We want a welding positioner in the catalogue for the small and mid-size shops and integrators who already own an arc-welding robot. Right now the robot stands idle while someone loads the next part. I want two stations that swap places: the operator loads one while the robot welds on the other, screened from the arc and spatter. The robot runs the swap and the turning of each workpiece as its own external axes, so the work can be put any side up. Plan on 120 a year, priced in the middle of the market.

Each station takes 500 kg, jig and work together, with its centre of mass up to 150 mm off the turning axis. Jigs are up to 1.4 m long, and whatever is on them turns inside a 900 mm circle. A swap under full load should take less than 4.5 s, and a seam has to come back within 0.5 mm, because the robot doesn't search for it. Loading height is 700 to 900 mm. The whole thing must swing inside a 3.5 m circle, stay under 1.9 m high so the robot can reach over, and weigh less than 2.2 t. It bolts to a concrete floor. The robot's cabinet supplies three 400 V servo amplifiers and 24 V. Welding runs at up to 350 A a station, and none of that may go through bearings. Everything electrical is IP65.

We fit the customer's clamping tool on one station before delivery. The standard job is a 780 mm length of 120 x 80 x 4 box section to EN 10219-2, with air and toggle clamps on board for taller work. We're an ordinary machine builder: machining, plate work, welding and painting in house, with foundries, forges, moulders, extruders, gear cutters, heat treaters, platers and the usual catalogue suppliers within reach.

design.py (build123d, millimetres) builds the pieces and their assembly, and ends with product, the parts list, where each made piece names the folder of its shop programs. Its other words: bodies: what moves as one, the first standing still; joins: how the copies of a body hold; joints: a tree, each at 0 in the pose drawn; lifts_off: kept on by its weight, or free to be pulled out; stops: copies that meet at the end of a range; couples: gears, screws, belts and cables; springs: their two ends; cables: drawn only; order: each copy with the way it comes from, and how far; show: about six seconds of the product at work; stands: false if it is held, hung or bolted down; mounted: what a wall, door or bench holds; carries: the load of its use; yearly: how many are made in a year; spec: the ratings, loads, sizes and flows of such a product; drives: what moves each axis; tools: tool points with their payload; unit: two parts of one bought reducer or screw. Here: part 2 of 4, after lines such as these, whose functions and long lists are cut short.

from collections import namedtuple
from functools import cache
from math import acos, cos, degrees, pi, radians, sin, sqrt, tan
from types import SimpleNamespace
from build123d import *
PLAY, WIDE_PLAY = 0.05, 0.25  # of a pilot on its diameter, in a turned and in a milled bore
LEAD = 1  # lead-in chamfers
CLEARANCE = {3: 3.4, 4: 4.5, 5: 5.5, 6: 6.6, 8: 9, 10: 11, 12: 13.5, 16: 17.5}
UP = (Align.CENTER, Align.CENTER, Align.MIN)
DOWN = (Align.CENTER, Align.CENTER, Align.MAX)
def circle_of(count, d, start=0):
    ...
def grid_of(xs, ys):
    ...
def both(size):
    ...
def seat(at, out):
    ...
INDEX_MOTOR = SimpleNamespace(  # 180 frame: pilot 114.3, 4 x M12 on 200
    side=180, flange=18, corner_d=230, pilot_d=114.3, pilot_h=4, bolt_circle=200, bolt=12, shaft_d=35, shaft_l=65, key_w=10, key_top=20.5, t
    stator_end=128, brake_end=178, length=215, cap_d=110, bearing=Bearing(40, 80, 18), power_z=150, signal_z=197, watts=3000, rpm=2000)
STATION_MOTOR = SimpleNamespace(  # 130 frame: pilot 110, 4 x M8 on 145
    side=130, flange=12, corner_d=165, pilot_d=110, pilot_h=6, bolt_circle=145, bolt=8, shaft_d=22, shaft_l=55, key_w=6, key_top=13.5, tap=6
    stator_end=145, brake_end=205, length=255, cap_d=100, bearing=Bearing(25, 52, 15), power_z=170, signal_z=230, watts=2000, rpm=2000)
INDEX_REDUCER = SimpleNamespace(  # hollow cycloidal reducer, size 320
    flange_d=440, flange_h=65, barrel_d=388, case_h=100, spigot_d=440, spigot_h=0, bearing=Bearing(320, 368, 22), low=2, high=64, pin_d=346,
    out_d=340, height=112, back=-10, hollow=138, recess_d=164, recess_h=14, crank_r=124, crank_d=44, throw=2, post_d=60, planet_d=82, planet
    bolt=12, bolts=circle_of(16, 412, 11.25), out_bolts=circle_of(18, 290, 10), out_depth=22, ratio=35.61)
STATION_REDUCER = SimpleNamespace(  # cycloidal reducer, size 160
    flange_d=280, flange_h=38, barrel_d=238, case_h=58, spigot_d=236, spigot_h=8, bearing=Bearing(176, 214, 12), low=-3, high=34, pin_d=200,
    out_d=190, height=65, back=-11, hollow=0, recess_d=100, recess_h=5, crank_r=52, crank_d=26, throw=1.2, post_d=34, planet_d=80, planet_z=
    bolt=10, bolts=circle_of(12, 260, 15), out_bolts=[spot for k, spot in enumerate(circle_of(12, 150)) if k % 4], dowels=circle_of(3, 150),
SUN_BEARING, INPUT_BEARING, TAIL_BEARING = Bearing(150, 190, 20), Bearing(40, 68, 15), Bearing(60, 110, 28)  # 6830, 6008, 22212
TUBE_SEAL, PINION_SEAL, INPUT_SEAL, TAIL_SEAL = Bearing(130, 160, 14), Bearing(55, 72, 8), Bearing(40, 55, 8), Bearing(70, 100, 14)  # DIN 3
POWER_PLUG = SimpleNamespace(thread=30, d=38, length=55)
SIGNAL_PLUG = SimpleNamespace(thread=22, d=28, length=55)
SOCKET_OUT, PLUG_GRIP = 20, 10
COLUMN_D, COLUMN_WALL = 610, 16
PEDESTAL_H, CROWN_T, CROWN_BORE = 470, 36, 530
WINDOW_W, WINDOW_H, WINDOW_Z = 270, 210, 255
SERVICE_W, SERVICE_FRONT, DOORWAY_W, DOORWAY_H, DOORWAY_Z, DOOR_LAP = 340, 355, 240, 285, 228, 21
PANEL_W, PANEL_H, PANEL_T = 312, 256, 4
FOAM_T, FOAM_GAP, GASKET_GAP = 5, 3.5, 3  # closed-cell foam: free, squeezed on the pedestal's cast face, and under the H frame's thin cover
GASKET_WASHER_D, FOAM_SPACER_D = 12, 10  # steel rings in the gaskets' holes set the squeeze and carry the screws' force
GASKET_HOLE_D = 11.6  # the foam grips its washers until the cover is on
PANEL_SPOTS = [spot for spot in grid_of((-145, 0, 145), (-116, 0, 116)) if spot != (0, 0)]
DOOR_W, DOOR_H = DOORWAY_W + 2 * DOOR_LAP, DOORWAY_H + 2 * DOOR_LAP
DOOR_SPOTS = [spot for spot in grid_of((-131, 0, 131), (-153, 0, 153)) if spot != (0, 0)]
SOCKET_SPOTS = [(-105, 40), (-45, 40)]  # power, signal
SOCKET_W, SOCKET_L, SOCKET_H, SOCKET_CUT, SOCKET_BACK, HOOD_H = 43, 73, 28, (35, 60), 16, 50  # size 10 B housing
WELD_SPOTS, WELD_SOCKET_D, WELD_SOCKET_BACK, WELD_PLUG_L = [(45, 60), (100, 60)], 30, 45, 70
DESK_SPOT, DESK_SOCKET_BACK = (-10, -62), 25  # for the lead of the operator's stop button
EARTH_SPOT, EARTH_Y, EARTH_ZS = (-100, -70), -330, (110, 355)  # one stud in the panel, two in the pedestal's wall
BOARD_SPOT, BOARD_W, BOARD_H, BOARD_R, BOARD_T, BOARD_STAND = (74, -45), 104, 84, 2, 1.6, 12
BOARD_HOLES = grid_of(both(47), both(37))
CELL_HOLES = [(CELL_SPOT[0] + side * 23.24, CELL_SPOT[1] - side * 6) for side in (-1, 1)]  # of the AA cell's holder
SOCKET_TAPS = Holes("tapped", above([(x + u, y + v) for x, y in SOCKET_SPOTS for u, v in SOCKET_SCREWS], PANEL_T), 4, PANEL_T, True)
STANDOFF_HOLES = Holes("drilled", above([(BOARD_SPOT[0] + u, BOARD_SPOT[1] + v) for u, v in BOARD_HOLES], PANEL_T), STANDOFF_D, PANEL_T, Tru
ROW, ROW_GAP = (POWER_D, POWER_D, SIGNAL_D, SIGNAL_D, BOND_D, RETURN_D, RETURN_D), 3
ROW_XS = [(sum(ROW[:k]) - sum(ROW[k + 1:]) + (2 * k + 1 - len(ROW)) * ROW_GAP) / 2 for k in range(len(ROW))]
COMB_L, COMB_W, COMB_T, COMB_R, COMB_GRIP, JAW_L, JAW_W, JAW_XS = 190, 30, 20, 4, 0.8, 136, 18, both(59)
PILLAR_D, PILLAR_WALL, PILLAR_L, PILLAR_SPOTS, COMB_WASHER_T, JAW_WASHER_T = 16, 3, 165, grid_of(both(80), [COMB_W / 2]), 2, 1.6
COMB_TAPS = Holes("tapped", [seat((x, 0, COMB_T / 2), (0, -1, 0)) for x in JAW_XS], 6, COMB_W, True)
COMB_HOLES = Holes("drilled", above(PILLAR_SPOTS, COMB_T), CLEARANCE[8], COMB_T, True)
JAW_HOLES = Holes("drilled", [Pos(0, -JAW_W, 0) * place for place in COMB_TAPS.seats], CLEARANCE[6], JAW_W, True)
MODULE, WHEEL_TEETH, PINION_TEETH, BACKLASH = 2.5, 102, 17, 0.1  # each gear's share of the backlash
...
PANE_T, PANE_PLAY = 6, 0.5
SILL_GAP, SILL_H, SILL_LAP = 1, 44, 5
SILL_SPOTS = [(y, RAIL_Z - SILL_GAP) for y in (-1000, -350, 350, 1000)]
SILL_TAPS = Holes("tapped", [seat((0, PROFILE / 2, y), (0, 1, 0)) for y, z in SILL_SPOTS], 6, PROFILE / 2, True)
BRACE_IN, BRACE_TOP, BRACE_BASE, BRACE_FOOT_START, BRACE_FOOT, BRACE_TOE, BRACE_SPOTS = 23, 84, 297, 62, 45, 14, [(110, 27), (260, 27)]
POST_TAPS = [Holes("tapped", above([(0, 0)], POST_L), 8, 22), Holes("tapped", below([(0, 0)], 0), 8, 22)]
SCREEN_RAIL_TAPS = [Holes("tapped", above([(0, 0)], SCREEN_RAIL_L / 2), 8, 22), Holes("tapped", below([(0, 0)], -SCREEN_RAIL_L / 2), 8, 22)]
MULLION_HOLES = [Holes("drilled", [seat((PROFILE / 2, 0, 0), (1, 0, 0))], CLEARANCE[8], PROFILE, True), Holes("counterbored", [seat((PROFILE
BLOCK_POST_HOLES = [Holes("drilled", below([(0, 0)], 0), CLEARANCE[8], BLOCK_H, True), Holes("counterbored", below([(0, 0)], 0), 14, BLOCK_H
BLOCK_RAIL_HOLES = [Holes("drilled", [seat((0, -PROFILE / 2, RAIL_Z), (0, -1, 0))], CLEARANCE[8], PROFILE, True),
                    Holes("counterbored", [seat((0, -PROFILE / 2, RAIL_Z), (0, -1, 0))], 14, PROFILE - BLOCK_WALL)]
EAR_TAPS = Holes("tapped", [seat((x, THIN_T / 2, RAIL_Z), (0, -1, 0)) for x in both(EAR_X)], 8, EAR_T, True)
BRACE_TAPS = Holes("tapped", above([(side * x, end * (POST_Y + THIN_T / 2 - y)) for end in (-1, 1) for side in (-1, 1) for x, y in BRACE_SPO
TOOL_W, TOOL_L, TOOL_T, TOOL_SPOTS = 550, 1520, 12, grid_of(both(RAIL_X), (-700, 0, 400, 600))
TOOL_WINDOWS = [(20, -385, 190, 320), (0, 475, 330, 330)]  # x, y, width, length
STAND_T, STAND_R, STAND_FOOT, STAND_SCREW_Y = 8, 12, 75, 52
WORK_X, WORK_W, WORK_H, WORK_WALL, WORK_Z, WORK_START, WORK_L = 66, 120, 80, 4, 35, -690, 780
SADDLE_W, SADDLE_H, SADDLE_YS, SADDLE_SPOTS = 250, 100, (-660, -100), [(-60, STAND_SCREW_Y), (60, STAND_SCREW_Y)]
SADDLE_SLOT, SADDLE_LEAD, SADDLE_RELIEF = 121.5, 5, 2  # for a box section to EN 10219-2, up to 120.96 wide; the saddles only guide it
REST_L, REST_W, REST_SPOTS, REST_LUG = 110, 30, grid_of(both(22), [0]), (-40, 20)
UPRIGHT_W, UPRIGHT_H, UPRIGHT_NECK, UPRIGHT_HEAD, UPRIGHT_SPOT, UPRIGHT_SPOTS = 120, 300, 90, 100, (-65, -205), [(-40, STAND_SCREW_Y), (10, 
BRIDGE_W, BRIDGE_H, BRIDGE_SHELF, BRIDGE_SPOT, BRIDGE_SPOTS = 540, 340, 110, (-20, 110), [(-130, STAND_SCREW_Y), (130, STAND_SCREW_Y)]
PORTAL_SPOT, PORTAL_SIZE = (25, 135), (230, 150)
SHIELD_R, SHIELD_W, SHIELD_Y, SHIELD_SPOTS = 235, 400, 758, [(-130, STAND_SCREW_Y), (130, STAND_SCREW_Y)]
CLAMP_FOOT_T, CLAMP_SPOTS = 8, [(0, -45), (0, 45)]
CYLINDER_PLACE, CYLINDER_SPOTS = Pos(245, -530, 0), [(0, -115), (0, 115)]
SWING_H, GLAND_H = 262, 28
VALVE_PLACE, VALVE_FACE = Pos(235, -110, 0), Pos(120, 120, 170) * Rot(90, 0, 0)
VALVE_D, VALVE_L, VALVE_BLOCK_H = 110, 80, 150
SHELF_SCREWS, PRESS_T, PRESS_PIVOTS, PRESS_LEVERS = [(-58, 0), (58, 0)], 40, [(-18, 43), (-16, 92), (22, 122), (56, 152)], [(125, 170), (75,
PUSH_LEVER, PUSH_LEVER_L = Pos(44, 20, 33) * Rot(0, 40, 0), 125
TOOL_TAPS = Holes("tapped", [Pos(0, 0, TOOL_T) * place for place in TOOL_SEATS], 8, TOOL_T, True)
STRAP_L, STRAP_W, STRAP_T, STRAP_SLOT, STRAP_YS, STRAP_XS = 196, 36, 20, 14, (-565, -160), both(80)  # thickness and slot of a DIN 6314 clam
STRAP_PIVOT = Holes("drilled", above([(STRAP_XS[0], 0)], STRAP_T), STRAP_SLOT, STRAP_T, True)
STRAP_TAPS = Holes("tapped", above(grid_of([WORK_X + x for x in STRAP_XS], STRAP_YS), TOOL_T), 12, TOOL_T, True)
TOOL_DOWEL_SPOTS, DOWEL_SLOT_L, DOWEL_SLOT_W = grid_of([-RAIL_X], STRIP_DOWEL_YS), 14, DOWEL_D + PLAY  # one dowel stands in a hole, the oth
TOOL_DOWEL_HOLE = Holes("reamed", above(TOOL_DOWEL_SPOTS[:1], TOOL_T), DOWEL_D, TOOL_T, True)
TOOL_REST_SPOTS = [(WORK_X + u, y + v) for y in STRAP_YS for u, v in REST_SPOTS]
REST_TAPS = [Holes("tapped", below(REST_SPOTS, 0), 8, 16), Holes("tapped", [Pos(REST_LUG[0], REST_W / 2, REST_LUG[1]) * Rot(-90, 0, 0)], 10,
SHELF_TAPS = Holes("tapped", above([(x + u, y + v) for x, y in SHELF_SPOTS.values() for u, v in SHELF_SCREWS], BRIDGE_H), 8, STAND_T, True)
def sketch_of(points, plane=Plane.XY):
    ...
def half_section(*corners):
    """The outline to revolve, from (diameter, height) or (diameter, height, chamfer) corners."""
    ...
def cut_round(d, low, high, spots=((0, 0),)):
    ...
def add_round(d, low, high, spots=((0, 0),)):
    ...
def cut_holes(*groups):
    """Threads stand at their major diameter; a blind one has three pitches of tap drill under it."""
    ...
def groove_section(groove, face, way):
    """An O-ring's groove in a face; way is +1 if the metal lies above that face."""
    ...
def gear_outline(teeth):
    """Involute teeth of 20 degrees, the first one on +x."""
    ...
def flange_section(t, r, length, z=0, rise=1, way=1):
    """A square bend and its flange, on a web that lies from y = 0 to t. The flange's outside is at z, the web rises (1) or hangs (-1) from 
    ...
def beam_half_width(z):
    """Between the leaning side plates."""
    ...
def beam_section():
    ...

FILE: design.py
def make_connector_panel():
    with BuildPart() as panel:
        with BuildSketch():
            RectangleRounded(PANEL_W, PANEL_H, COVER_R)
            with Locations(*SOCKET_SPOTS):
                RectangleRounded(*SOCKET_CUT, 3, mode=Mode.SUBTRACT)
        extrude(amount=PANEL_T)
        cut_round(CLEARANCE[6], 0, PANEL_T, [*PANEL_SPOTS, EARTH_SPOT])
        cut_round(WELD_SOCKET_D + 0.5, 0, PANEL_T, WELD_SPOTS)
        cut_round(SIGNAL_PLUG.thread + 0.5, 0, PANEL_T, [DESK_SPOT])
        cut_holes(SOCKET_TAPS, STANDOFF_HOLES)
    return panel.part


def flat_frame(length, height, t, spots, window=None, hole=CLEARANCE[6]):
    """A cover, or with a window its gasket."""
    with BuildPart() as plate:
        with BuildSketch():
            RectangleRounded(length, height, COVER_R)
            if window:
                RectangleRounded(*window, 20, mode=Mode.SUBTRACT)
        extrude(amount=t)
        cut_round(hole, 0, t, spots)
    return plate.part


def make_panel_gasket():
    return flat_frame(PANEL_W, PANEL_H, FOAM_T, PANEL_SPOTS, (WINDOW_W, WINDOW_H), FOAM_SPACER_D)


def make_service_door():
    return flat_frame(DOOR_W, DOOR_H, PANEL_T, DOOR_SPOTS)


def make_door_gasket():
    return flat_frame(DOOR_W, DOOR_H, FOAM_T, DOOR_SPOTS, (DOORWAY_W, DOORWAY_H), FOAM_SPACER_D)


def make_junction_board():
    with BuildPart() as board:
        with BuildSketch():
            RectangleRounded(BOARD_W, BOARD_H, BOARD_R)
        extrude(amount=BOARD_T)
        cut_round(3.2, 0, BOARD_T, BOARD_HOLES)
        cut_round(2.64, 0, BOARD_T, CELL_HOLES)
    return board.part


# ================================================================ index drive
def housing_casting(stock=0):
    """The gear housing's cast shape; stock lies on the faces that are machined."""
    lean = lambda height: 2 * height * tan(radians(HOUSING_DRAFT))
    pilot, rim, low = HOUSING_PILOT_D + 2 * stock, HOUSING_RIM_D + 2 * stock, -HOUSING_PILOT - 2
    with BuildPart() as casting:
        revolve(half_section(
            (0, BOSS_Z), (BOSS_D, BOSS_Z), (BOSS_D + lean(DISH_Z - BOSS_Z), DISH_Z), (DISH_D, DISH_Z, 6), (DISH_D + lean(-DISH_Z), -WEB_Z, 6),
            (CROWN_BORE - 2 * PILOT_WALL - 16, -WEB_Z), (CROWN_BORE - 2 * PILOT_WALL, low), (pilot, low), (pilot + lean(3 * stock), -stock), (COLUMN_D + lean(stock), -stock),
            (COLUMN_D - lean(HOUSING_T + stock), HOUSING_T + stock), (rim + lean(4 * stock), HOUSING_T + stock), (rim, HOUSING_RIM + stock),
            (CHAMBER_D + lean(HOUSING_RIM + stock - CHAMBER_FLOOR), HOUSING_RIM + stock), (CHAMBER_D, CHAMBER_FLOOR), (0, CHAMBER_FLOOR)), Axis.Z)
        with BuildPart(mode=Mode.PRIVATE) as neck:
            grow = lambda d: dict(bottom_radius=(d - lean(stock)) / 2, top_radius=(d + lean(-WEB_Z - MOTOR_Z)) / 2, height=stock - WEB_Z - MOTOR_Z, align=UP)
            with Locations((MOTOR_OFFSET, 0, MOTOR_Z - stock)):
                Cone(**grow(NECK_D))
                with PolarLocations(INDEX_MOTOR.bolt_circle / 2, 4, 45):
                    Cone(**grow(LUG_D))
                    web = grow(LUG_D - 8)
                    add(extrude(sketch_of([(-web["bottom_radius"], 0), (web["bottom_radius"], 0), (web["top_radius"], web["height"]), (-web["top_radius"], web["height"])], Plane.YZ),
                                amount=-40, mode=Mode.PRIVATE))
            cut_round(CHAMBER_D + 20, CHAMBER_FLOOR - 5, 0)
        add(neck.part)
        with Locations(*HOUSING_PILLAR_TAPS.seats):
            Cone((PILLAR_BOSS_D + lean(DISH_Z - PILLAR_BOSS_Z)) / 2, PILLAR_BOSS_D / 2, DISH_Z - PILLAR_BOSS_Z, align=DOWN)
    return casting.part


def make_gear_housing():
    top, pilot_end = HOUSING_RIM, MOTOR_Z + INDEX_MOTOR.pilot_h + 1
    with BuildPart() as housing:
        add(housing_casting())
        revolve(half_section((0, top), (INDEX_REDUCER.flange_d + 2 * LEAD, top), (INDEX_REDUCER.flange_d, top - LEAD), (INDEX_REDUCER.flange_d, HOUSING_SEAT), (0, HOUSING_SEAT)), Axis.Z, mode=Mode.SUBTRACT)
        revolve(groove_section(SEAT_RING, HOUSING_SEAT, -1), Axis.Z, mode=Mode.SUBTRACT)
        revolve(half_section((0, CHAMBER_FLOOR), (SUN_SEAT_D + 2 * LEAD, CHAMBER_FLOOR), (SUN_SEAT_D, CHAMBER_FLOOR - LEAD), (SUN_SEAT_D, SUN_BEARING_Z), (0, SUN_BEARING_Z)), Axis.Z, mode=Mode.SUBTRACT)
        cut_round(RELIEF_D, TUBE_SEAL_Z + TUBE_SEAL.width, SUN_BEARING_Z)
        cut_round(TUBE_SEAL.outside, TUBE_SEAL_Z, SUN_BEARING_Z)
        cut_round(TUBE_HOLE, MOTOR_Z, TUBE_SEAL_Z)
        with Locations((MOTOR_OFFSET, 0)):
            add(revolve(half_section((0, MOTOR_Z), (INDEX_MOTOR.pilot_d + 2 * LEAD, MOTOR_Z), (INDEX_MOTOR.pilot_d, MOTOR_Z + LEAD), (INDEX_MOTOR.pilot_d, pilot_end),
                                     (PINION_SEAL.outside + 2 * LEAD, pilot_end), (PINION_SEAL.outside, pilot_end + LEAD), (PINION_SEAL.outside, PINION_SEAL_Z),
                                     (PINION_HOLE, PINION_SEAL_Z), (PINION_HOLE, CHAMBER_FLOOR), (0, CHAMBER_FLOOR)), Axis.Z, mode=Mode.PRIVATE), mode=Mode.SUBTRACT)
            add(revolve(groove_section(INDEX_MOTOR_RING, MOTOR_Z, 1), Axis.Z, mode=Mode.PRIVATE), mode=Mode.SUBTRACT)
        cut_holes(HOUSING_HOLES, HOUSING_REDUCER_TAPS, HOUSING_MOTOR_TAPS, HOUSING_DOWELS, HOUSING_ZERO, HOUSING_PILLAR_TAPS, HOUSING_SWITCH_TAPS, HOUSING_LEAD_HOLES)
        cut_holes(GREASE_DRAIN, GREASE_WAY, GREASE_INLET)
    return housing.part


def make_centre_wheel():
    with BuildPart() as wheel:
        extrude(gear_outline(WHEEL_TEETH), amount=WHEEL_W, dir=(0, 0, 1))
        revolve(half_section((0, 0), (WHEEL_RECESS_D, 0), (WHEEL_RECESS_D, WHEEL_RECESS, LEAD), (WHEEL_BORE, WHEEL_RECESS), (WHEEL_BORE, WHEEL_W - LEAD),
                             (WHEEL_BORE + 2 * LEAD, WHEEL_W), (0, WHEEL_W)), Axis.Z, mode=Mode.SUBTRACT)
        cut_holes(WHEEL_HOLES)
    return wheel.part


def make_index_pinion():
    bore, shank, teeth_z = INDEX_MOTOR.shaft_d, PINION_SEAL.bore, PINION_SHANK + PINION_NECK
    with BuildPart() as pinion:
        revolve(half_section((bore, 0, LEAD), (shank, 0, LEAD), (shank, PINION_SHANK, PINION_BEVEL), (PINION_NECK_D, PINION_SHANK), (PINION_NECK_D, teeth_z),
                             (0, teeth_z), (0, PINION_BORE_L), (bore, PINION_BORE_L)), Axis.Z)
        extrude(gear_outline(PINION_TEETH).moved(Pos(0, 0, teeth_z)), amount=PINION_W, dir=(0, 0, 1))
        cut_round(CLEARANCE[INDEX_MOTOR.tap], PINION_BORE_L, PINION_L)
        cut_round(PINION_SINK_D, PINION_L - PINION_SINK, PINION_L)
        cut_round(PINION_RELIEF_D, PINION_KEYWAY_L, PINION_BORE_L)
        Box(INDEX_MOTOR.key_top + KEY_PLAY, INDEX_MOTOR.key_w, PINION_KEYWAY_L, align=(Align.MIN, Align.CENTER, Align.MIN), mode=Mode.SUBTRACT)  # DIN 6885 keyway
    return pinion.part


def make_cable_tube():
    with BuildPart() as tube:
        revolve(half_section((TUBE_BORE, -TUBE_L, 2), (TUBE_D, -TUBE_L, 2), (TUBE_D, 0), (TUBE_FLANGE_D, 0, 0.5), (TUBE_FLANGE_D, TUBE_FLANGE_T, 0.5), (TUBE_BORE, TUBE_FLANGE_T, 2)), Axis.Z)
        cut_holes(TUBE_HOLES)
    return tube.part


def lane(width, angle, setback=0):
    """A stretch of the striker's round lane. Each end lies setback short of the spoke at that angle."""
    with BuildSketch() as stretch:
        Circle(STOP_R + width / 2)
        Circle(STOP_R - width / 2, mode=Mode.SUBTRACT)
        for side, edge in ((1, Align.MAX), (-1, Align.MIN)):
            with Locations(Rot(0, 0, side * angle) * Pos(0, -side * setback)):
                Rectangle(2 * STOP_R, 2 * STOP_R, align=(Align.MIN, edge), mode=Mode.INTERSECT)
    return stretch.sketch


def channel_outline():
    """Its end walls lie parallel to the shoes that strike them."""
    with BuildSketch() as channel:
        add(lane(CHANNEL_W, DOG_TRAVEL + DOG_LEAD, STRIKER_TOE / 2))
        fillet(channel.vertices(), CHANNEL_R)
    return channel.sketch


def make_stop_cradle():
    with BuildPart() as cradle:
        extrude(lane(CRADLE_W, CRADLE_ARC / 2), amount=CRADLE_H, dir=(0, 0, 1))
        for opening in (channel_outline(), lane(GATE_W, CRADLE_ARC / 2 + OVERRUN)):
            extrude(opening.moved(Pos(0, 0, CRADLE_FLOOR)), amount=CRADLE_H, dir=(0, 0, 1), mode=Mode.SUBTRACT)
        cut_holes(*CRADLE_HOLES)
    return cradle.part


def shoe_outline():
    """Its outer face lies flat on the striker's edge."""
    with BuildSketch() as shoe:
        add(lane(CHANNEL_W - 2 * SHOE_PLAY, DOG_LEAD, STRIKER_TOE / 2))
        fillet(shoe.vertices(), CHANNEL_R + SHOE_PLAY)
        with Locations((0, DAMPER_L / 2 - DAMPER_SEAT)):
            Rectangle(2 * STOP_R, STOP_R, align=Align.MIN, mode=Mode.INTERSECT)
    return shoe.sketch


def make_stop_dog():
    with BuildPart() as dog:
        extrude(shoe_outline(), amount=SHOE_H / 2, both=True)
        cut_holes(SHOE_SEAT)
    return dog.part


def make_striker():
    edge = [(STRIKER_ROOT / 2, 0), (STRIKER_TOE / 2, STRIKER_FLARE), (STRIKER_TOE / 2, STRIKER_L)]
    with BuildPart() as striker:
        with BuildSketch():
            Polygon(*edge, *[(-x, y) for x, y in edge[::-1]], align=None)
        extrude(amount=STRIKER_T)
    return striker.part


def make_switch_bracket():
    with BuildPart() as bracket:
        with BuildSketch(Plane.XZ):
            with Locations((0, THIN_R + THIN_T)):
                Rectangle(BRACKET_W, BRACKET_H - THIN_R - THIN_T, align=(Align.CENTER, Align.MIN))
            with Locations(*SWITCH_SPOTS):
                SlotOverall(12, CLEARANCE[4], rotation=90, mode=Mode.SUBTRACT)
        extrude(amount=-THIN_T)
        extrude(flange_section(THIN_T, THIN_R, BRACKET_FOOT), amount=BRACKET_W / 2, both=True)
        cut_round(CLEARANCE[6], 0, THIN_T, BRACKET_SPOTS)
    return bracket.part


def make_switch_cam():
    bend = THIN_R + THIN_T
    with BuildPart() as cam:
        with Locations((0, 0, bend)):
            Box(CAM_W, THIN_T, CAM_DROP - 2 * bend, align=(Align.CENTER, Align.MIN, Align.MIN))
        extrude(flange_section(THIN_T, THIN_R, CAM_FOOT), amount=CAM_W / 2, both=True)
        extrude(flange_section(THIN_T, THIN_R, CAM_FLAG, CAM_DROP, -1, -1), amount=CAM_W / 2, both=True)
        cut_round(CLEARANCE[6], 0, THIN_T, CAM_SPOTS)
    return cam.part


def make_skirt():
    with BuildPart() as skirt:
        wall = half_section((HUB_D, -SKIRT_H), (HUB_D + 2 * SKIRT_T, -SKIRT_H), (HUB_D + 2 * SKIRT_T, 0), (HUB_D, 0))
        revolve(wall.rotate(Axis.Z, -SKIRT_ARC / 2), Axis.Z, SKIRT_ARC)
        with Locations(*[Pos(0, 0, -SKIRT_SCREW_DROP) * place for place in SKIRT_SEATS]):
            Cylinder(SKIRT_HOLE / 2, 4 * SKIRT_T, mode=Mode.SUBTRACT)
    return skirt.part


# ================================================================ H frame
def make_hub():
    recess = INDEX_REDUCER.out_d
    with BuildPart() as hub:
        revolve(half_section((HUB_BORE, HUB_RECESS), (recess, HUB_RECESS), (recess, 0, LEAD), (HUB_D, 0), (HUB_D, HUB_T), (HUB_BORE, HUB_T)), Axis.Z)
        cut_holes(HUB_HOLES, HUB_DOWEL, HUB_ZERO, HUB_CAM_TAPS, HUB_PILLAR_TAPS, HUB_BOND_TAP, HUB_SKIRT_TAPS, HUB_VENTS, GREASE_OUTLET)
    return hub.part


def make_beam_floor():
    with BuildPart() as floor:
        Box(2 * beam_half_width(BEAM_BOTTOM + FLOOR_T), 2 * EDGE_Y, FLOOR_T, align=UP)
        cut_round(FLOOR_OPENING, 0, FLOOR_T)
        cut_holes(FLOOR_HOLES, APRON_TAPS)
    return floor.part


def make_beam_deck():
    with BuildPart() as deck:
        Box(2 * beam_half_width(BEAM_TOP), 2 * EDGE_Y, DECK_T, align=UP)
        cut_round(HATCH_OPENING, 0, DECK_T)
        cut_round(LIFT_D, 0, DECK_T, LIFT_SPOTS)
        cut_holes(HATCH_TAPS, BRACE_TAPS)
    return deck.part


def make_lifting_boss():
    with BuildPart() as boss:
        add_round(LIFT_D, 0, LIFT_H)
        cut_holes(LIFT_TAP)
    return boss.part


def make_beam_side():
    with BuildPart() as side:
        with BuildSketch():
            RectangleRounded(2 * SIDE_END, SIDE_H, 6)
        extrude(amount=SIDE_T)
        cut_round(CABLE_HOLE, 0, SIDE_T, [(-CABLE_Y, 0)])
    return side.part


def make_beam_end():
    with BuildPart() as end:
        with BuildSketch():
            Polygon(*beam_section(), align=None)
            RectangleRounded(END_COVER_L - 2 * COVER_LAP, END_COVER_H - 2 * COVER_LAP, 20, mode=Mode.SUBTRACT)
        extrude(amount=WEB_T)
        cut_holes(END_TAPS)
    return end.part


def make_diaphragm():
    with BuildPart() as diaphragm:
        with BuildSketch() as outline:
            Polygon(*beam_section(), align=None)
            chamfer(outline.vertices(), SNIPE)
        extrude(amount=WEB_T)
        cut_round(DUCT_D, 0, WEB_T)
        cut_round(LIGHTENING_D, 0, WEB_T, grid_of(both(LIGHTENING_X), [0]))
    return diaphragm.part


def make_cable_duct():
    with BuildPart() as duct:
        add_round(DUCT_D, 0, DUCT_L)
        cut_round(DUCT_D - 2 * DUCT_WALL, 0, DUCT_L)
    return duct.part


def make_wing_flange():
    with BuildPart() as flange:
        with Locations((-WING_REACH, WING_EDGE, 0)):
            Box(WING_REACH + WING_TIP, CHEEK_BACK - WING_EDGE, WING_T, align=Align.MIN)
    return flange.part


def cheek_outline():
    with BuildSketch() as outline:
        Circle(CHEEK_R)
        Rectangle(2 * CHEEK_R, CHEEK_H, mode=Mode.INTERSECT)
        Rectangle(WING_REACH, CHEEK_H, align=(Align.MAX, Align.CENTER))
    return outline.sketch


def cheek(bore, seat_d):
    with BuildPart() as plate:
        extrude(cheek_outline().moved(Pos(0, 0, CHEEK_BACK)), amount=CHEEK_T)
        revolve(half_section((0, CHEEK_BACK), (bore, CHEEK_BACK), (bore, -LEAD), (bore + 2 * LEAD, 0), (seat_d, 0), (seat_d, SEAT_SINK), (0, SEAT_SINK)), Axis.Z, mode=Mode.SUBTRACT)
        cut_holes(CHEEK_HOLES)
    return plate.part


def make_drive_cheek():
    with BuildPart() as plate:
        add(cheek(ADAPTER_PILOT_D, DRIVE_SEAT_D))
        cut_round(HOLDER_SEAT_D, CHEEK_BACK, SEAT_SINK, BRUSH_SPOTS)
        cut_holes(DRIVE_CHEEK_TAPS, HOLDER_TAPS, CHEEK_ZERO, DRAIN_HOLE)
    return plate.part

def make_tail_cheek():
    with BuildPart() as plate:
        add(cheek(TAIL_BODY_D, TAIL_SEAT_D))
        cut_holes(TAIL_CHEEK_TAPS)
    return plate.part


def make_wing_front():
    with BuildPart() as front:
        with BuildSketch():
            with Locations((-WING_REACH, 0)):
                Rectangle(WING_REACH + TIP_OUT - WING_T, WING_H - 2 * WING_T, align=(Align.MIN, Align.CENTER))
            with Locations((COVER_X, 0)):
                RectangleRounded(COVER_L - 2 * COVER_LAP, COVER_H - 2 * COVER_LAP, 20, mode=Mode.SUBTRACT)
        extrude(amount=WEB_T)
        cut_holes(FRONT_TAPS)
    return front.part


def make_tail_tip():
    with BuildPart() as tip:
        Box(CHEEK_BACK - WING_EDGE - 5, WING_H - 2 * WING_T, WING_T, align=(Align.MIN, Align.CENTER, Align.MIN))
    return tip.part


def make_drive_tip():
    with BuildPart() as tip:
        add(make_tail_tip())
        with BuildSketch():
            RectangleRounded(2 * NOTCH_L, NOTCH_W, 10)  # the return cable's lug goes in here
        extrude(amount=WING_T, mode=Mode.SUBTRACT)
    return tip.part


def make_wing_cover():
    return flat_frame(COVER_L, COVER_H, COVER_T, COVER_SPOTS)


def make_motor_cover():
    with BuildPart() as cover:
        add(make_wing_cover())
        cut_round(MOTOR_OPENING, 0, COVER_T, [(-COVER_X, 0)])
        cut_round(CONDUIT_THREAD + 0.5, 0, COVER_T, [(CONDUIT_SPOT[0] - COVER_X, -CONDUIT_SPOT[1])])
    return cover.part


def make_wing_gasket():
    return flat_frame(COVER_L, COVER_H, FOAM_T, COVER_SPOTS, (COVER_L - 2 * COVER_LAP, COVER_H - 2 * COVER_LAP), GASKET_HOLE_D)


def make_end_cover():
    return flat_frame(END_COVER_L, END_COVER_H, COVER_T, END_COVER_SPOTS)


def make_end_gasket():
    return flat_frame(END_COVER_L, END_COVER_H, FOAM_T, END_COVER_SPOTS, (END_COVER_L - 2 * COVER_LAP, END_COVER_H - 2 * COVER_LAP), GASKET_HOLE_D)


def make_hatch():
    with BuildPart() as hatch:
        add_round(HATCH_D, 0, HATCH_T)
        cut_round(CLEARANCE[6], 0, HATCH_T, HATCH_SPOTS)
    return hatch.part


def make_hatch_gasket():
    with BuildPart() as gasket:
        add_round(HATCH_D, 0, FOAM_T)
        cut_round(HATCH_OPENING, 0, FOAM_T)
        cut_round(GASKET_HOLE_D, 0, FOAM_T, HATCH_SPOTS)
    return gasket.part


def make_apron():
    """It hangs from its foot, z = 0; its inner end is at +x."""
    bend = THIN_R + THIN_T
    with BuildPart() as apron:
        with Locations((0, 0, -bend)):
            Box(APRON_L, THIN_T, APRON_DROP - bend, align=(Align.CENTER, Align.MIN, Align.MAX))
        extrude(flange_section(THIN_T, THIN_R, APRON_FOOT, 0, -1), amount=APRON_L / 2, both=True)
        with Locations((APRON_L / 2, 0, 0)):
            Box(2 * APRON_SNIPE, 3 * APRON_FOOT, 2 * APRON_SNIPE, mode=Mode.SUBTRACT)
        cut_round(CLEARANCE[6], -THIN_T, 0, APRON_SPOTS)
    return apron.part


def make_apron_lip():
    """It grips the apron's lower edge, z = 0."""
    length = APRON_L + LIP_REACH
    with BuildPart() as lip:
        Box(length, 3 * THIN_T, 2 * LIP_GRIP)
        Box(length, THIN_T, LIP_GRIP, align=UP, mode=Mode.SUBTRACT)
        Box(length, THIN_T, LIP_DROP, align=DOWN)
    return lip.part


def comb_half(length, width, side):
    """Comb and jaw meet on y = 0, and their seats close on the cables' jackets."""
    with BuildSketch() as half:
        with Locations((0, side * width / 2)):
            RectangleRounded(length, width, COMB_R)
        for x, d in zip(ROW_XS, ROW):
            with Locations((x, 0)):
                Circle((d - COMB_GRIP) / 2, mode=Mode.SUBTRACT)
    return half.sketch


def make_cable_comb():
    with BuildPart() as comb:
        extrude(comb_half(COMB_L, COMB_W, 1), amount=COMB_T)
        cut_holes(COMB_HOLES, COMB_TAPS)
    return comb.part


def make_comb_jaw():
    with BuildPart() as jaw:
        extrude(comb_half(JAW_L, JAW_W, -1), amount=COMB_T)
        cut_holes(JAW_HOLES)
    return jaw.part


def make_comb_pillar():
    with BuildPart() as pillar:
        add_round(PILLAR_D, 0, PILLAR_L)
        cut_round(PILLAR_D - 2 * PILLAR_WALL, 0, PILLAR_L)
    return pillar.part


# ================================================================ station drive and welding return
def adapter_section():
    r, m = STATION_REDUCER, STATION_MOTOR
    floor, clip, pilot = ADAPTER_T - r.spigot_h - 1, ADAPTER_BEARING_Z + INPUT_BEARING.width, ADAPTER_END + m.pilot_h + 1
    outside = [(ADAPTER_NECK_D, ADAPTER_END, LEAD), (ADAPTER_NECK_D, -ADAPTER_PILOT_L), (ADAPTER_PILOT_D - WIDE_PLAY, -ADAPTER_PILOT_L, LEAD), (ADAPTER_PILOT_D - WIDE_PLAY, 0),
               (r.flange_d, 0, LEAD), (r.flange_d, ADAPTER_T, LEAD)]
    step = lambda ring, face, way: [(ring.bore + 2 * ring.width, face), (ring.bore + 2 * ring.width, face + way * ring.depth), (ring.bore, face + way * ring.depth, 0.5)]
    front = [*step(ADAPTER_RING, ADAPTER_T, -1), (r.spigot_d, floor), (ADAPTER_ROOM_D, floor, LEAD), (ADAPTER_ROOM_D, ADAPTER_FLOOR), (INPUT_BEARING.outside, ADAPTER_FLOOR, LEAD),
             (INPUT_BEARING.outside, ADAPTER_BEARING_Z), (INPUT_SEAL.outside, ADAPTER_BEARING_Z, LEAD), (INPUT_SEAL.outside, ADAPTER_SEAL_Z), (ADAPTER_THROAT, ADAPTER_SEAL_Z)]
    rear = [(ADAPTER_THROAT, ADAPTER_BELL_Z), (ADAPTER_BELL_D, ADAPTER_BELL_Z), (ADAPTER_BELL_D, pilot), (m.pilot_d, pilot), *step(STATION_MOTOR_RING, ADAPTER_END, 1)[::-1]]
    return outside, front, rear, clip


def make_motor_adapter():
    outside, front, rear, clip = adapter_section()
    with BuildPart() as adapter:
        revolve(half_section(*outside, *front, *rear), Axis.Z)
        cut_round(CIRCLIP_D, clip, clip + CIRCLIP_GROOVE)
        cut_holes(ADAPTER_HOLES, ADAPTER_TAPS, ADAPTER_PORTS)
    return adapter.part


def make_drive_insulator():
    spigot, top = DRIVE_SPIGOT_D, INSULATOR_T + SPIGOT_H
    with BuildPart() as insulator:
        revolve(half_section((0, -SPIGOT_H), (spigot, -SPIGOT_H, LEAD), (spigot, 0), (INSULATOR_D, 0), (INSULATOR_D, INSULATOR_T), (spigot, INSULATOR_T), (spigot, top, LEAD), (0, top)), Axis.Z)
        cut_holes(INSULATOR_HOLES)
    return insulator.part


def make_bolt_collar():
    with BuildPart() as collar:
        revolve(half_section((COLLAR_BORE, -COLLAR_L), (COLLAR_D, -COLLAR_L, 0.5), (COLLAR_D, 0), (COLLAR_FLANGE_D, 0), (COLLAR_FLANGE_D, COLLAR_FLANGE_T), (COLLAR_BORE, COLLAR_FLANGE_T)), Axis.Z)
    return collar.part


def make_dowel_bush():
    outside = BUSH_D + BUSH_GRIP
    with BuildPart() as bush:
        revolve(half_section((DRIVE_DOWEL_D, 0), (outside, 0), (outside, BUSH_L, 0.5), (DRIVE_DOWEL_D, BUSH_L, 0.5)), Axis.Z)
    return bush.part


def make_faceplate():
    recess = STATION_REDUCER.recess_d
    with BuildPart() as plate:
        revolve(half_section((0, SPIGOT_H + 1), (recess, SPIGOT_H + 1), (recess, 0, LEAD), (FACEPLATE_D, 0, LEAD), (FACEPLATE_D, FACEPLATE_T, LEAD), (0, FACEPLATE_T)), Axis.Z)
        cut_holes(*FACEPLATE_HOLES, FACEPLATE_SINKS, WORK_LEAD_TAP)
    return plate.part


def make_return_ring():
    with BuildPart() as ring:
        revolve(half_section((RING_BORE, 0), (TRACK_BORE, 0), (TRACK_BORE, TRACK_SINK), (RING_D, TRACK_SINK), (RING_D, RING_T), (RING_BORE, RING_T)), Axis.Z)
        cut_holes(RING_HOLES)
    return ring.part


def make_brush_holder():
    bore, neck = HOLDER_BORE, HOLDER_NECK
    with BuildPart() as holder:
        revolve(half_section((neck, HOLDER_BACK), (HOLDER_FLANGE_D, HOLDER_BACK), (HOLDER_FLANGE_D, CHEEK_BACK), (HOLDER_D, CHEEK_BACK), (HOLDER_D, HOLDER_END, LEAD), (bore, HOLDER_END, LEAD),
                             (bore, HOLDER_SHOULDER), (SPRING_ROOM_D, HOLDER_SHOULDER), (SPRING_ROOM_D, HOLDER_FLOOR), (neck, HOLDER_FLOOR)), Axis.Z)
        Box(HOLDER_FLANGE_W, 2 * HOLDER_FLANGE_D, 3 * HOLDER_END, mode=Mode.INTERSECT)
        cut_holes(HOLDER_HOLES)
    return holder.part


def make_brush():
    neck, thread_end = PAD_Z - BRUSH_L, STEM_END + STEM_THREAD
    with BuildPart() as brush:
        revolve(half_section((0, STEM_END), (STEM_THREAD_D, STEM_END, LEAD), (STEM_THREAD_D, thread_end), (STEM_D, thread_end), (STEM_D, neck), (BRUSH_D, neck, 0.5), (BRUSH_D, PAD_Z, 0.5), (0, PAD_Z)), Axis.Z)
    return brush.part


def make_brush_pad():
    with BuildPart() as pad:
        revolve(half_section((0, 0), (BRUSH_D, 0), (BRUSH_D, PAD_L, LEAD), (0, PAD_L)), Axis.Z)
    return pad.part


def make_brush_spring():
    with BuildPart() as spring:
        add_round(SPRING_D, 0, SPRING_L)
        cut_round(SPRING_D - 2 * SPRING_WIRE, 0, SPRING_L)
    return spring.part


# ================================================================ tailstock
def tail_housing_section():
    shoulder, seal = TAIL_BEARING_Z + TAIL_BEARING.width + TAIL_FLOAT, TAIL_NOSE - TAIL_SEAL.width
    rear = [(TAIL_BODY_D - WIDE_PLAY, TAIL_BACK, LEAD), (TAIL_BODY_D - WIDE_PLAY, 0), (TAIL_FLANGE_D, 0, LEAD)]
    front = [(TAIL_BODY_D, TAIL_NOSE, LEAD), (TAIL_BODY_D, TAIL_FLANGE_T), (TAIL_FLANGE_D, TAIL_FLANGE_T, LEAD)]
    seal_bore = [(TAIL_SEAL.outside, TAIL_NOSE, LEAD), (TAIL_SEAL.outside, seal), (TAIL_THROAT, seal)]
    bearing_bore = [(TAIL_BEARING.outside, TAIL_BACK, LEAD), (TAIL_BEARING.outside, shoulder), (TAIL_THROAT, shoulder)]
    return rear, front, seal_bore, bearing_bore


def make_tail_housing():
    rear, front, seal_bore, bearing_bore = tail_housing_section()
    with BuildPart() as housing:
        revolve(half_section(*rear, *front[::-1], *seal_bore, *bearing_bore[::-1]), Axis.Z)
        cut_holes(*TAIL_HOUSING_HOLES)
    return housing.part


def tail_shaft_section(stock=0):
    shoulder, flange = TAIL_BEARING_Z + TAIL_BEARING.width, SHAFT_FACE - SHAFT_FLANGE_T
    seat_d, land, relief = JOURNAL_D + 2 * stock, TAIL_SEAL.bore + 2 * stock, sum(SHAFT_RELIEF) / 2
    journal = [(TAIL_BEARING.bore, SHAFT_END, 1.5), (TAIL_BEARING.bore, relief - 1), (seat_d, relief + 1), (seat_d, shoulder), (land, shoulder, 1.5 + stock), (land, flange), (SHAFT_FLANGE_D, flange, LEAD)]
    recess = [(SHAFT_RECESS_D, SHAFT_FACE, LEAD), (SHAFT_RECESS_D, SHAFT_FACE - TAIL_SPIGOT_H - 1)]
    return journal, recess


def make_tail_shaft():
    journal, recess = tail_shaft_section()
    with BuildPart() as shaft:
        revolve(half_section((0, SHAFT_END), *journal, (SHAFT_FLANGE_D, SHAFT_FACE, LEAD), *recess, (0, recess[-1][1])), Axis.Z)
        revolve(half_section(*[(d, z) for d, ends in ((SHAFT_RELIEF_D, SHAFT_RELIEF), (TAIL_SEAL.bore, SHAFT_RELIEF[::-1])) for z in ends]), Axis.Z, mode=Mode.SUBTRACT)
        cut_holes(SHAFT_TAPS)
    return shaft.part


def make_tail_cap():
    with BuildPart() as cap:
        revolve(half_section((0, -CAP_T), (CAP_D, -CAP_T, LEAD), (CAP_D, 0), (CAP_SPIGOT_D, 0), (CAP_SPIGOT_D, CAP_REACH, LEAD), (CAP_BORE, CAP_REACH), (CAP_BORE, 0), (0, 0)), Axis.Z)
        cut_holes(CAP_HOLES)
    return cap.part


def make_tail_insulator():
    with BuildPart() as insulator:
        revolve(half_section((0, -TAIL_SPIGOT_H), (TAIL_SPIGOT_D, -TAIL_SPIGOT_H, LEAD), (TAIL_SPIGOT_D, 0), (SHAFT_FLANGE_D, 0), (SHAFT_FLANGE_D, INSULATOR_T, LEAD), (0, INSULATOR_T)), Axis.Z)
        cut_holes(TAIL_INSULATOR_HOLES, TAIL_INSULATOR_DOWEL)
    return insulator.part


def make_screw_cap():
    head, top = CAP_HEADS[12][0] - SCREW_CAP_GRIP, LOW_HEAD_H + SCREW_CAP_WALL
    with BuildPart() as cap:
        revolve(half_section((head, 0), (COLLAR_SINK_D, 0, 0.5), (COLLAR_SINK_D, top, 2), (0, top), (0, LOW_HEAD_H), (head, LOW_HEAD_H)), Axis.Z)
    return cap.part


# ================================================================ fixture frame
def box_tube(w, h, wall, r, length):
    with BuildPart() as tube:
        with BuildSketch():
            RectangleRounded(w, h, r)
            RectangleRounded(w - 2 * wall, h - 2 * wall, r - wall, mode=Mode.SUBTRACT)
        extrude(amount=length / 2, both=True)
    return tube.part


def make_frame_rail():
    with BuildPart() as rail:
        add(box_tube(RAIL_W, RAIL_H, RAIL_WALL, RAIL_R, RAIL_L))
    return rail.part


def make_cross_tube():
    with BuildPart() as tube:
        add(box_tube(RAIL_W, RAIL_H, RAIL_WALL, RAIL_R, CROSS_L))
        cut_holes(CROSS_VENT)
    return tube.part


def make_rail_cap():
    with BuildPart() as cap:
        with BuildSketch():
            RectangleRounded(RAIL_W - RAIL_WALL, RAIL_H - RAIL_WALL, RAIL_R - RAIL_WALL / 2)
        extrude(amount=RAIL_CAP_T)
        cut_round(TUBE_VENT_D, 0, RAIL_CAP_T, [(0, -40)])  # vent
    return cap.part


def make_table_strip():
    with BuildPart() as strip:
        Box(STRIP_W, STRIP_L, STRIP_T, align=UP)
        cut_holes(STRIP_TAPS, STRIP_DOWELS)
    return strip.part


def drive_hanger_outline():
    with BuildSketch() as outline:
        Circle(HANGER_R + 10)
        Rectangle(2 * FACEPLATE_D, 2 * (-RAIL_TOP - 6), mode=Mode.INTERSECT)
        Rectangle(HANGER_W, HANGER_DROP, align=(Align.CENTER, Align.MAX))
    return outline.sketch


def make_drive_hanger():
    with BuildPart() as hanger:
        extrude(drive_hanger_outline(), amount=HANGER_T)
        cut_round(HANGER_RELIEF_D, 0, HANGER_RELIEF)
        cut_holes(*DRIVE_HANGER_HOLES)
    return hanger.part


def tail_hanger_outline():
    r, slope = SHAFT_FLANGE_D / 2, radians(40)
    with BuildSketch() as outline:
        with BuildLine():
            ThreePointArc((r * cos(slope), r * sin(slope)), (0, r), (-r * cos(slope), r * sin(slope)))
            Polyline((-r * cos(slope), r * sin(slope)), (-HANGER_W / 2, RAIL_TOP), (-HANGER_W / 2, RAIL_TOP - RAIL_H),
                     (HANGER_W / 2, RAIL_TOP - RAIL_H), (HANGER_W / 2, RAIL_TOP), (r * cos(slope), r * sin(slope)))
        make_face()
    return outline.sketch


def make_tail_hanger():
    with BuildPart() as hanger:
        extrude(tail_hanger_outline(), amount=HANGER_T)
        cut_holes(*TAIL_HANGER_HOLES, HANGER_CLAMP_HOLES, TAIL_HANGER_SINKS)
    return hanger.part


# ================================================================ screen
def profile_outline():
    """Slotted aluminium profile, 45 x 45: its outline and its hollows."""
    h, corner = PROFILE / 2, 2
    slot = [(h, SLOT_W / 2), (h - SLOT_LIP, SLOT_W / 2), (h - SLOT_LIP, SLOT_ROOM / 2), (h - SLOT_DEPTH + (SLOT_ROOM - SLOT_FLOOR) / 2, SLOT_ROOM / 2), (h - SLOT_DEPTH, SLOT_FLOOR / 2)]
    side = [(h, corner - h), *[(x, -y) for x, y in slot], *slot[::-1], (h, h - corner)]
    near, far = SLOT_ROOM / 2 + 3.5, h - 3
    turned = lambda points, k: [((x + 1j * y) * 1j ** k) for x, y in points]
    plain = lambda points: [(round(p.real, 3), round(p.imag, 3)) for p in points]
    outline = plain([p for k in range(4) for p in turned(side, k)])
    hollows = [plain(turned([(near, near), (far, near), (far, far), (near, far)], k)) for k in range(4)]
    return outline, [circle_of(12, CORE_D, 15), *hollows]


def profile_bar(low, high):
    outline, hollows = profile_outline()
    with BuildPart() as bar:
        with BuildSketch(Plane.XY.offset(low)):
            Polygon(*outline, align=None)
            for hollow in hollows:
                Polygon(*hollow, align=None, mode=Mode.SUBTRACT)
        extrude(amount=high - low)
    return bar.part


def make_screen_post():
    with BuildPart() as post:
        add(profile_bar(0, POST_L))
        cut_holes(*POST_TAPS)
    return post.part


def make_screen_rail():
    with BuildPart() as rail:
        add(profile_bar(-SCREEN_RAIL_L / 2, SCREEN_RAIL_L / 2))
        cut_holes(*SCREEN_RAIL_TAPS, *MULLION_HOLES, SILL_TAPS)
    return rail.part


def make_screen_pane():
    grip = SLOT_DEPTH - PANE_PLAY
    width, height = POST_Y - PROFILE + 2 * grip, POST_L + 2 * grip
    with BuildPart() as pane:
        with BuildSketch():
            Rectangle(width, height)
            with GridLocations(width, height, 2, 2):
                Rectangle(2 * SLOT_DEPTH, 2 * SLOT_DEPTH, mode=Mode.SUBTRACT)
        extrude(amount=PANE_T)
    return pane.part


def make_sill_strip():
    """Its notch clears the hatch by 1 mm."""
    with BuildPart() as strip:
        with BuildSketch():
            Rectangle(SCREEN_RAIL_L + 2 * SILL_LAP, SILL_H, align=(Align.CENTER, Align.MIN))
            Rectangle(HATCH_D + 10, GASKET_GAP + HATCH_T + 1 - SILL_GAP, align=(Align.CENTER, Align.MIN), mode=Mode.SUBTRACT)
        extrude(amount=THIN_T)
        cut_round(CLEARANCE[6], 0, THIN_T, SILL_SPOTS)
    return strip.part


def block_outline():
    with BuildSketch() as outline:
        Rectangle(PROFILE, PROFILE)
        with Locations((0, THIN_T / 2)):
            Rectangle(2 * EAR_REACH, EAR_T, align=(Align.CENTER, Align.MIN))
    return outline.sketch


def make_corner_block():
    with BuildPart() as block:
        extrude(block_outline(), amount=BLOCK_H)
        cut_holes(*BLOCK_POST_HOLES, *BLOCK_RAIL_HOLES, EAR_TAPS)
    return block.part


def make_right_brace():
    bend = THIN_R + THIN_T
    with BuildPart() as brace:
        with BuildSketch(Plane.XZ):
            Polygon((BRACE_IN, BRACE_TOE), (BRACE_FOOT_START, BRACE_TOE), (BRACE_FOOT_START, bend), (BRACE_BASE, bend), (BRACE_BASE, BRACE_TOE),
                    (BRACE_TOP, SCREEN_H), (BRACE_IN, SCREEN_H), align=None)
            with Locations((EAR_X, RAIL_Z), (EAR_X, SCREEN_H - RAIL_Z)):
                Circle(CLEARANCE[8] / 2, mode=Mode.SUBTRACT)
        extrude(amount=THIN_T, dir=(0, 1, 0))
        extrude(flange_section(THIN_T, THIN_R, BRACE_FOOT).moved(Pos(BRACE_FOOT_START, 0, 0)), amount=BRACE_BASE - BRACE_FOOT_START, dir=(1, 0, 0))
        cut_round(CLEARANCE[8], 0, THIN_T, BRACE_SPOTS)
    return brace.part


def make_left_brace():
    with BuildPart() as brace:
        add(make_right_brace())
        mirror(about=Plane.YZ, mode=Mode.REPLACE)
    return brace.part


# ================================================================ clamping tool
def dowel_slot_outline():
    with BuildSketch() as slot:
        with Locations(TOOL_DOWEL_SPOTS[1]):
            SlotOverall(DOWEL_SLOT_L, DOWEL_SLOT_W, rotation=90)
    return slot.sketch


def make_tool_plate():
    with BuildPart() as plate:
        with BuildSketch():
            RectangleRounded(TOOL_W, TOOL_L, 10)
            for x, y, width, length in TOOL_WINDOWS:
                with Locations((x, y)):
                    RectangleRounded(width, length, 30, mode=Mode.SUBTRACT)
        extrude(amount=TOOL_T)
        cut_round(CLEARANCE[12], 0, TOOL_T, TOOL_SPOTS)
        cut_round(CLEARANCE[8], 0, TOOL_T, TOOL_REST_SPOTS)
        cut_holes(TOOL_TAPS, STRAP_TAPS, TOOL_DOWEL_HOLE)
        extrude(dowel_slot_outline(), amount=TOOL_T, dir=(0, 0, 1), mode=Mode.SUBTRACT)
    return plate.part


def make_work_rest():
    with BuildPart() as rest:
        Box(REST_L, REST_W, WORK_Z, align=UP)
        cut_holes(*REST_TAPS)
    return rest.part


def stand(web, left, right, spots):
    """An upright web on a bent foot."""
    with BuildPart() as body:
        extrude(web, amount=STAND_T, dir=(0, 1, 0))
        extrude(flange_section(STAND_T, STAND_R, STAND_FOOT).moved(Pos(left, 0, 0)), amount=right - left, dir=(1, 0, 0))
        cut_round(CLEARANCE[8], 0, STAND_T, spots)
    return body.part


def make_saddle():
    with BuildSketch(Plane.XZ) as web:
        with Locations((0, STAND_R + STAND_T)):
            Rectangle(SADDLE_W, SADDLE_H - STAND_R - STAND_T, align=(Align.CENTER, Align.MIN))
        with Locations((0, WORK_Z - SADDLE_RELIEF)):
            Rectangle(SADDLE_SLOT, SADDLE_H, align=(Align.CENTER, Align.MIN), mode=Mode.SUBTRACT)
        chamfer(web.vertices().group_by(Axis.Y)[-1].sort_by(Axis.X)[1:3], SADDLE_LEAD)
    return stand(web.sketch, -SADDLE_W / 2, SADDLE_W / 2, SADDLE_SPOTS)


def make_upright():
    left, low, chin = -UPRIGHT_W / 2, STAND_R + STAND_T, UPRIGHT_H - UPRIGHT_HEAD
    with BuildSketch(Plane.XZ) as web:
        Polygon((left, low), (left + UPRIGHT_NECK, low), (left + UPRIGHT_NECK, chin), (-left, chin), (-left, UPRIGHT_H), (left, UPRIGHT_H), align=None)
        with Locations((0, UPRIGHT_H - UPRIGHT_HEAD / 2)):
            with GridLocations(70, 55, 2, 2):
                Circle(9, mode=Mode.SUBTRACT)
    return stand(web.sketch, left, left + UPRIGHT_NECK, UPRIGHT_SPOTS)


def make_bridge():
    bend = STAND_R + STAND_T
    with BuildSketch(Plane.XZ) as web:
        with Locations((0, BRIDGE_H / 2)):
            Rectangle(BRIDGE_W, BRIDGE_H - 2 * bend)
        with Locations(PORTAL_SPOT):
            RectangleRounded(*PORTAL_SIZE, 20, mode=Mode.SUBTRACT)
    with BuildPart() as bridge:
        add(stand(web.sketch, -BRIDGE_W / 2, BRIDGE_W / 2, BRIDGE_SPOTS))
        extrude(flange_section(STAND_T, STAND_R, BRIDGE_SHELF, BRIDGE_H, -1), amount=BRIDGE_W / 2, both=True)
        cut_round(16, BRIDGE_H - STAND_T, BRIDGE_H, BRIDGE_SPOTS)  # the driver reaches the foot's screws through these
        cut_holes(SHELF_TAPS)
    return bridge.part


def make_end_shield():
    bend, axis = STAND_R + STAND_T, -TABLE_Z - TOOL_T
    with BuildSketch(Plane.XZ) as web:
        with Locations((0, axis)):
            Circle(SHIELD_R)
        with Locations((0, 2 * bend)):
            Rectangle(3 * SHIELD_R, SHIELD_R, align=(Align.CENTER, Align.MAX), mode=Mode.SUBTRACT)
            Rectangle(SHIELD_W, bend, align=(Align.CENTER, Align.MAX))
    return stand(web.sketch, -SHIELD_W / 2, SHIELD_W / 2, SHIELD_SPOTS)


def make_strap():
    with BuildPart() as strap:
        with BuildSketch():
            SlotOverall(STRAP_L, STRAP_W)
            with Locations((STRAP_XS[1], 0)):
                Circle(STRAP_SLOT / 2, mode=Mode.SUBTRACT)
                Rectangle(STRAP_SLOT, STRAP_W, align=(Align.CENTER, Align.MIN), mode=Mode.SUBTRACT)
        extrude(amount=STRAP_T)
        cut_holes(STRAP_PIVOT)
    return strap.part


def make_workpiece():
    with BuildPart() as work:
        add(box_tube(WORK_W, WORK_H, WORK_WALL, 2 * WORK_WALL, WORK_L))
    return work.part


def make_swing_clamp():
    with BuildPart() as clamp:
        Box(64, 112, CLAMP_FOOT_T, align=UP)
        revolve(half_section((0, 0), (63, 0), (63, SWING_H, 4), (32, SWING_H), (32, 400), (0, 400)), Axis.Z)
        cut_round(CLEARANCE[8], 0, CLAMP_FOOT_T, CLAMP_SPOTS)
    return clamp.part


def make_swing_arm():
    with BuildPart() as arm:
        with BuildSketch(Plane.XZ):
            Polygon((-25, 400), (40, 400), (140, 470), (140, 505), (115, 505), (-25, 445), align=None)
            with Locations((88, 464)):
                SlotOverall(75, 14, rotation=30, mode=Mode.SUBTRACT)
        extrude(amount=22, both=True)
        with Locations((8, 0, 428)):
            Cylinder(10, 56, rotation=(90, 0, 0))  # clevis pin
    return arm.part


def make_air_cylinder():
    with BuildPart() as cylinder:
        Box(56, 252, CLAMP_FOOT_T, align=UP)
        with Locations((0, -88, 0), (0, 88, 0)):
            Box(56, 24, 64, align=UP)
        with Locations((0, 0, 36)):
            Cylinder(24, 176, rotation=(90, 0, 0))
        with Locations((0, -88, 36)):
            Cylinder(15, 18, rotation=(90, 0, 0), align=UP)
        with Locations(*[(x, 0, z) for x, z in grid_of(both(22), (14, 58))]):
            Cylinder(4, 210, rotation=(90, 0, 0))  # tie rods
        cut_round(CLEARANCE[8], 0, CLAMP_FOOT_T, CYLINDER_SPOTS)
    return cylinder.part

def make_valve_block():
    with BuildPart() as block:
        Box(70, 112, CLAMP_FOOT_T, align=UP)
        Box(70, 66, 110, align=UP)
        with Locations((25, 115, VALVE_BLOCK_H)):
            Box(120, 170, 85, align=DOWN)
        with Locations(VALVE_FACE):
            Cylinder(VALVE_D / 2, VALVE_L, align=DOWN, mode=Mode.SUBTRACT)
        with Locations((22, -33, 80)):
            Cylinder(6.5, 5, rotation=(90, 0, 0), align=UP)  # port plug
        cut_round(16, CLAMP_FOOT_T, VALVE_BLOCK_H, CLAMP_SPOTS)
        cut_round(CLEARANCE[8], 0, CLAMP_FOOT_T, CLAMP_SPOTS)
    return block.part


def make_hand_valve():
    """It stands behind its face, z = 0, with three fittings round it."""
    with BuildPart() as valve:
        revolve(half_section((0, -VALVE_L), (VALVE_D, -VALVE_L, 4), (VALVE_D, 0, 4), (0, 0)), Axis.Z)
        with Locations((0, 0, -VALVE_L / 2)):
            for angle in (75, 115, 155):
                with Locations(Rot(0, 0, angle)):
                    Cylinder(10, 85, rotation=(0, 90, 0), align=UP)
    return valve.part


def make_valve_lever():
    with BuildPart() as lever:
        revolve(half_section((0, 0), (38, 0), (38, 24, 4), (0, 24)), Axis.Z)
        with Locations(Pos(0, 0, 13) * Rot(0, 0, -105)):
            Cylinder(8, 80, rotation=(0, 90, 0), align=UP)
    return lever.part


def make_press_clamp():
    """It is kept low enough to swing clear of the beam."""
    with BuildPart() as clamp:
        Box(170, 60, CLAMP_FOOT_T, align=UP)
        extrude(sketch_of([(-85, 0), (45, 0), (45, 95), (80, 110), (80, 195), (25, 195), (25, 150), (-15, 135), (-15, 112), (-48, 100)], Plane.XZ), amount=PRESS_T / 2, both=True)
        for length, z in PRESS_LEVERS:
            with Locations((80, 0, z)):
                Cylinder(5, length, rotation=(0, 90, 0), align=UP)
        cut_round(16, CLAMP_FOOT_T, 200, SHELF_SCREWS)
        cut_round(CLEARANCE[8], 0, CLAMP_FOOT_T, SHELF_SCREWS)
    return clamp.part


def make_press_pivot():
    with BuildPart() as head:
        with BuildSketch():
            RegularPolygon(9, 6, major_radius=False)
        extrude(amount=7.5)
    return head.part


def make_push_clamp():
    with BuildPart() as clamp:
        Box(130, 60, CLAMP_FOOT_T, align=UP)
        Box(96, 50, 40, align=UP)
        with Locations(PUSH_LEVER):
            Cylinder(5, PUSH_LEVER_L, rotation=(0, 90, 0), align=UP)
        with Locations((0, 16, 20)):
            Cylinder(7, 180, rotation=(0, -90, 0), align=UP)  # plunger
        with Locations((-180, 16, 8)):
            Box(40, 24, 24, align=UP)
            Cylinder(5, 42, align=UP)
        cut_round(CLEARANCE[8], 0, CLAMP_FOOT_T, SHELF_SCREWS)
    return clamp.part


@cache
def make_knob():
    with BuildPart() as knob:
        Sphere(14)
        with Locations((-14, 0, 0)):
            Cylinder(5, 14, rotation=(0, 90, 0), align=UP, mode=Mode.SUBTRACT)
    return knob.part


# ================================================================ bought units
def motor_inside(m):
    """Heights behind a servo's flange face: the stator's room, the rear bearing, the brake and the encoder."""
    front = -m.bearing.width - 6
    return SimpleNamespace(front=front, rear=-m.stator_end + m.bearing.width, bore=m.side - 18, rotor_d=m.side / 2, disc=-m.brake_end + 18, encoder=-m.brake_end)


def motor_sockets(m):
    return [(POWER_PLUG, seat((m.side / 2 + SOCKET_OUT, 0, -m.power_z), (1, 0, 0))), (SIGNAL_PLUG, seat((m.side / 2 + SOCKET_OUT, 0, -m.signal_z), (1, 0, 0)))]


def servo_case(m):
    i, bolts = motor_inside(m), circle_of(4, m.bolt_circle, 45)
    with BuildPart() as case:
        with BuildSketch():
            Rectangle(m.side, m.side)
            Circle(m.corner_d / 2, mode=Mode.INTERSECT)
        extrude(amount=-m.flange)
        with BuildSketch(Plane.XY.offset(-m.flange)):
            Rectangle(m.side, m.side)
            Circle(m.bolt_circle / 2 + 2, mode=Mode.INTERSECT)
            with Locations(*bolts):
                Circle(m.bolt + 3, mode=Mode.SUBTRACT)
        extrude(amount=m.flange - m.brake_end)
        revolve(half_section((0, -m.length), (m.cap_d, -m.length, 8), (m.cap_d, -m.brake_end), (0, -m.brake_end)), Axis.Z)
        revolve(half_section((0, 0), (m.pilot_d - PLAY, 0), (m.pilot_d - PLAY, m.pilot_h, LEAD), (0, m.pilot_h)), Axis.Z)
        for plug, mouth in motor_sockets(m):
            with Locations(mouth):
                Cylinder(plug.thread / 2, SOCKET_OUT, align=DOWN)
            with Locations(mouth * Pos(0, 0, -PLUG_GRIP - 4)):
                Box(plug.thread + 8, plug.thread + 8, SOCKET_OUT + m.side / 2 - m.cap_d / 2 - 4, align=DOWN)
        add_round(8.5, -m.brake_end - 4, -m.brake_end, circle_of(4, (m.cap_d + m.side) / 2, 25))  # tie screws' heads
        cut_round(i.bore, -m.brake_end + 6, i.front)
        add_round(i.bore, -m.stator_end, i.rear)
        cut_round(m.bearing.outside, -m.stator_end, -6)
        cut_round(m.bearing.bore + 1, -m.brake_end, m.pilot_h)
        cut_round(m.cap_d - 8, -m.length + 6, -m.brake_end)
        cut_round(CLEARANCE[m.bolt], -m.flange, 0, bolts)
    return case.part


def servo_stator(m):
    i = motor_inside(m)
    first, last, gap = i.front - 4, i.rear + 4, i.rotor_d + 1.5
    with BuildPart() as stator:
        revolve(half_section((gap + 6, first, 3), (i.bore - 8, first, 3), (i.bore - 8, first - 16), (i.bore, first - 16), (i.bore, last + 16), (i.bore - 8, last + 16), (i.bore - 8, last, 3),
                             (gap + 6, last, 3), (gap + 6, last + 16), (gap, last + 16), (gap, first - 16), (gap + 6, first - 16)), Axis.Z)
    return stator.part
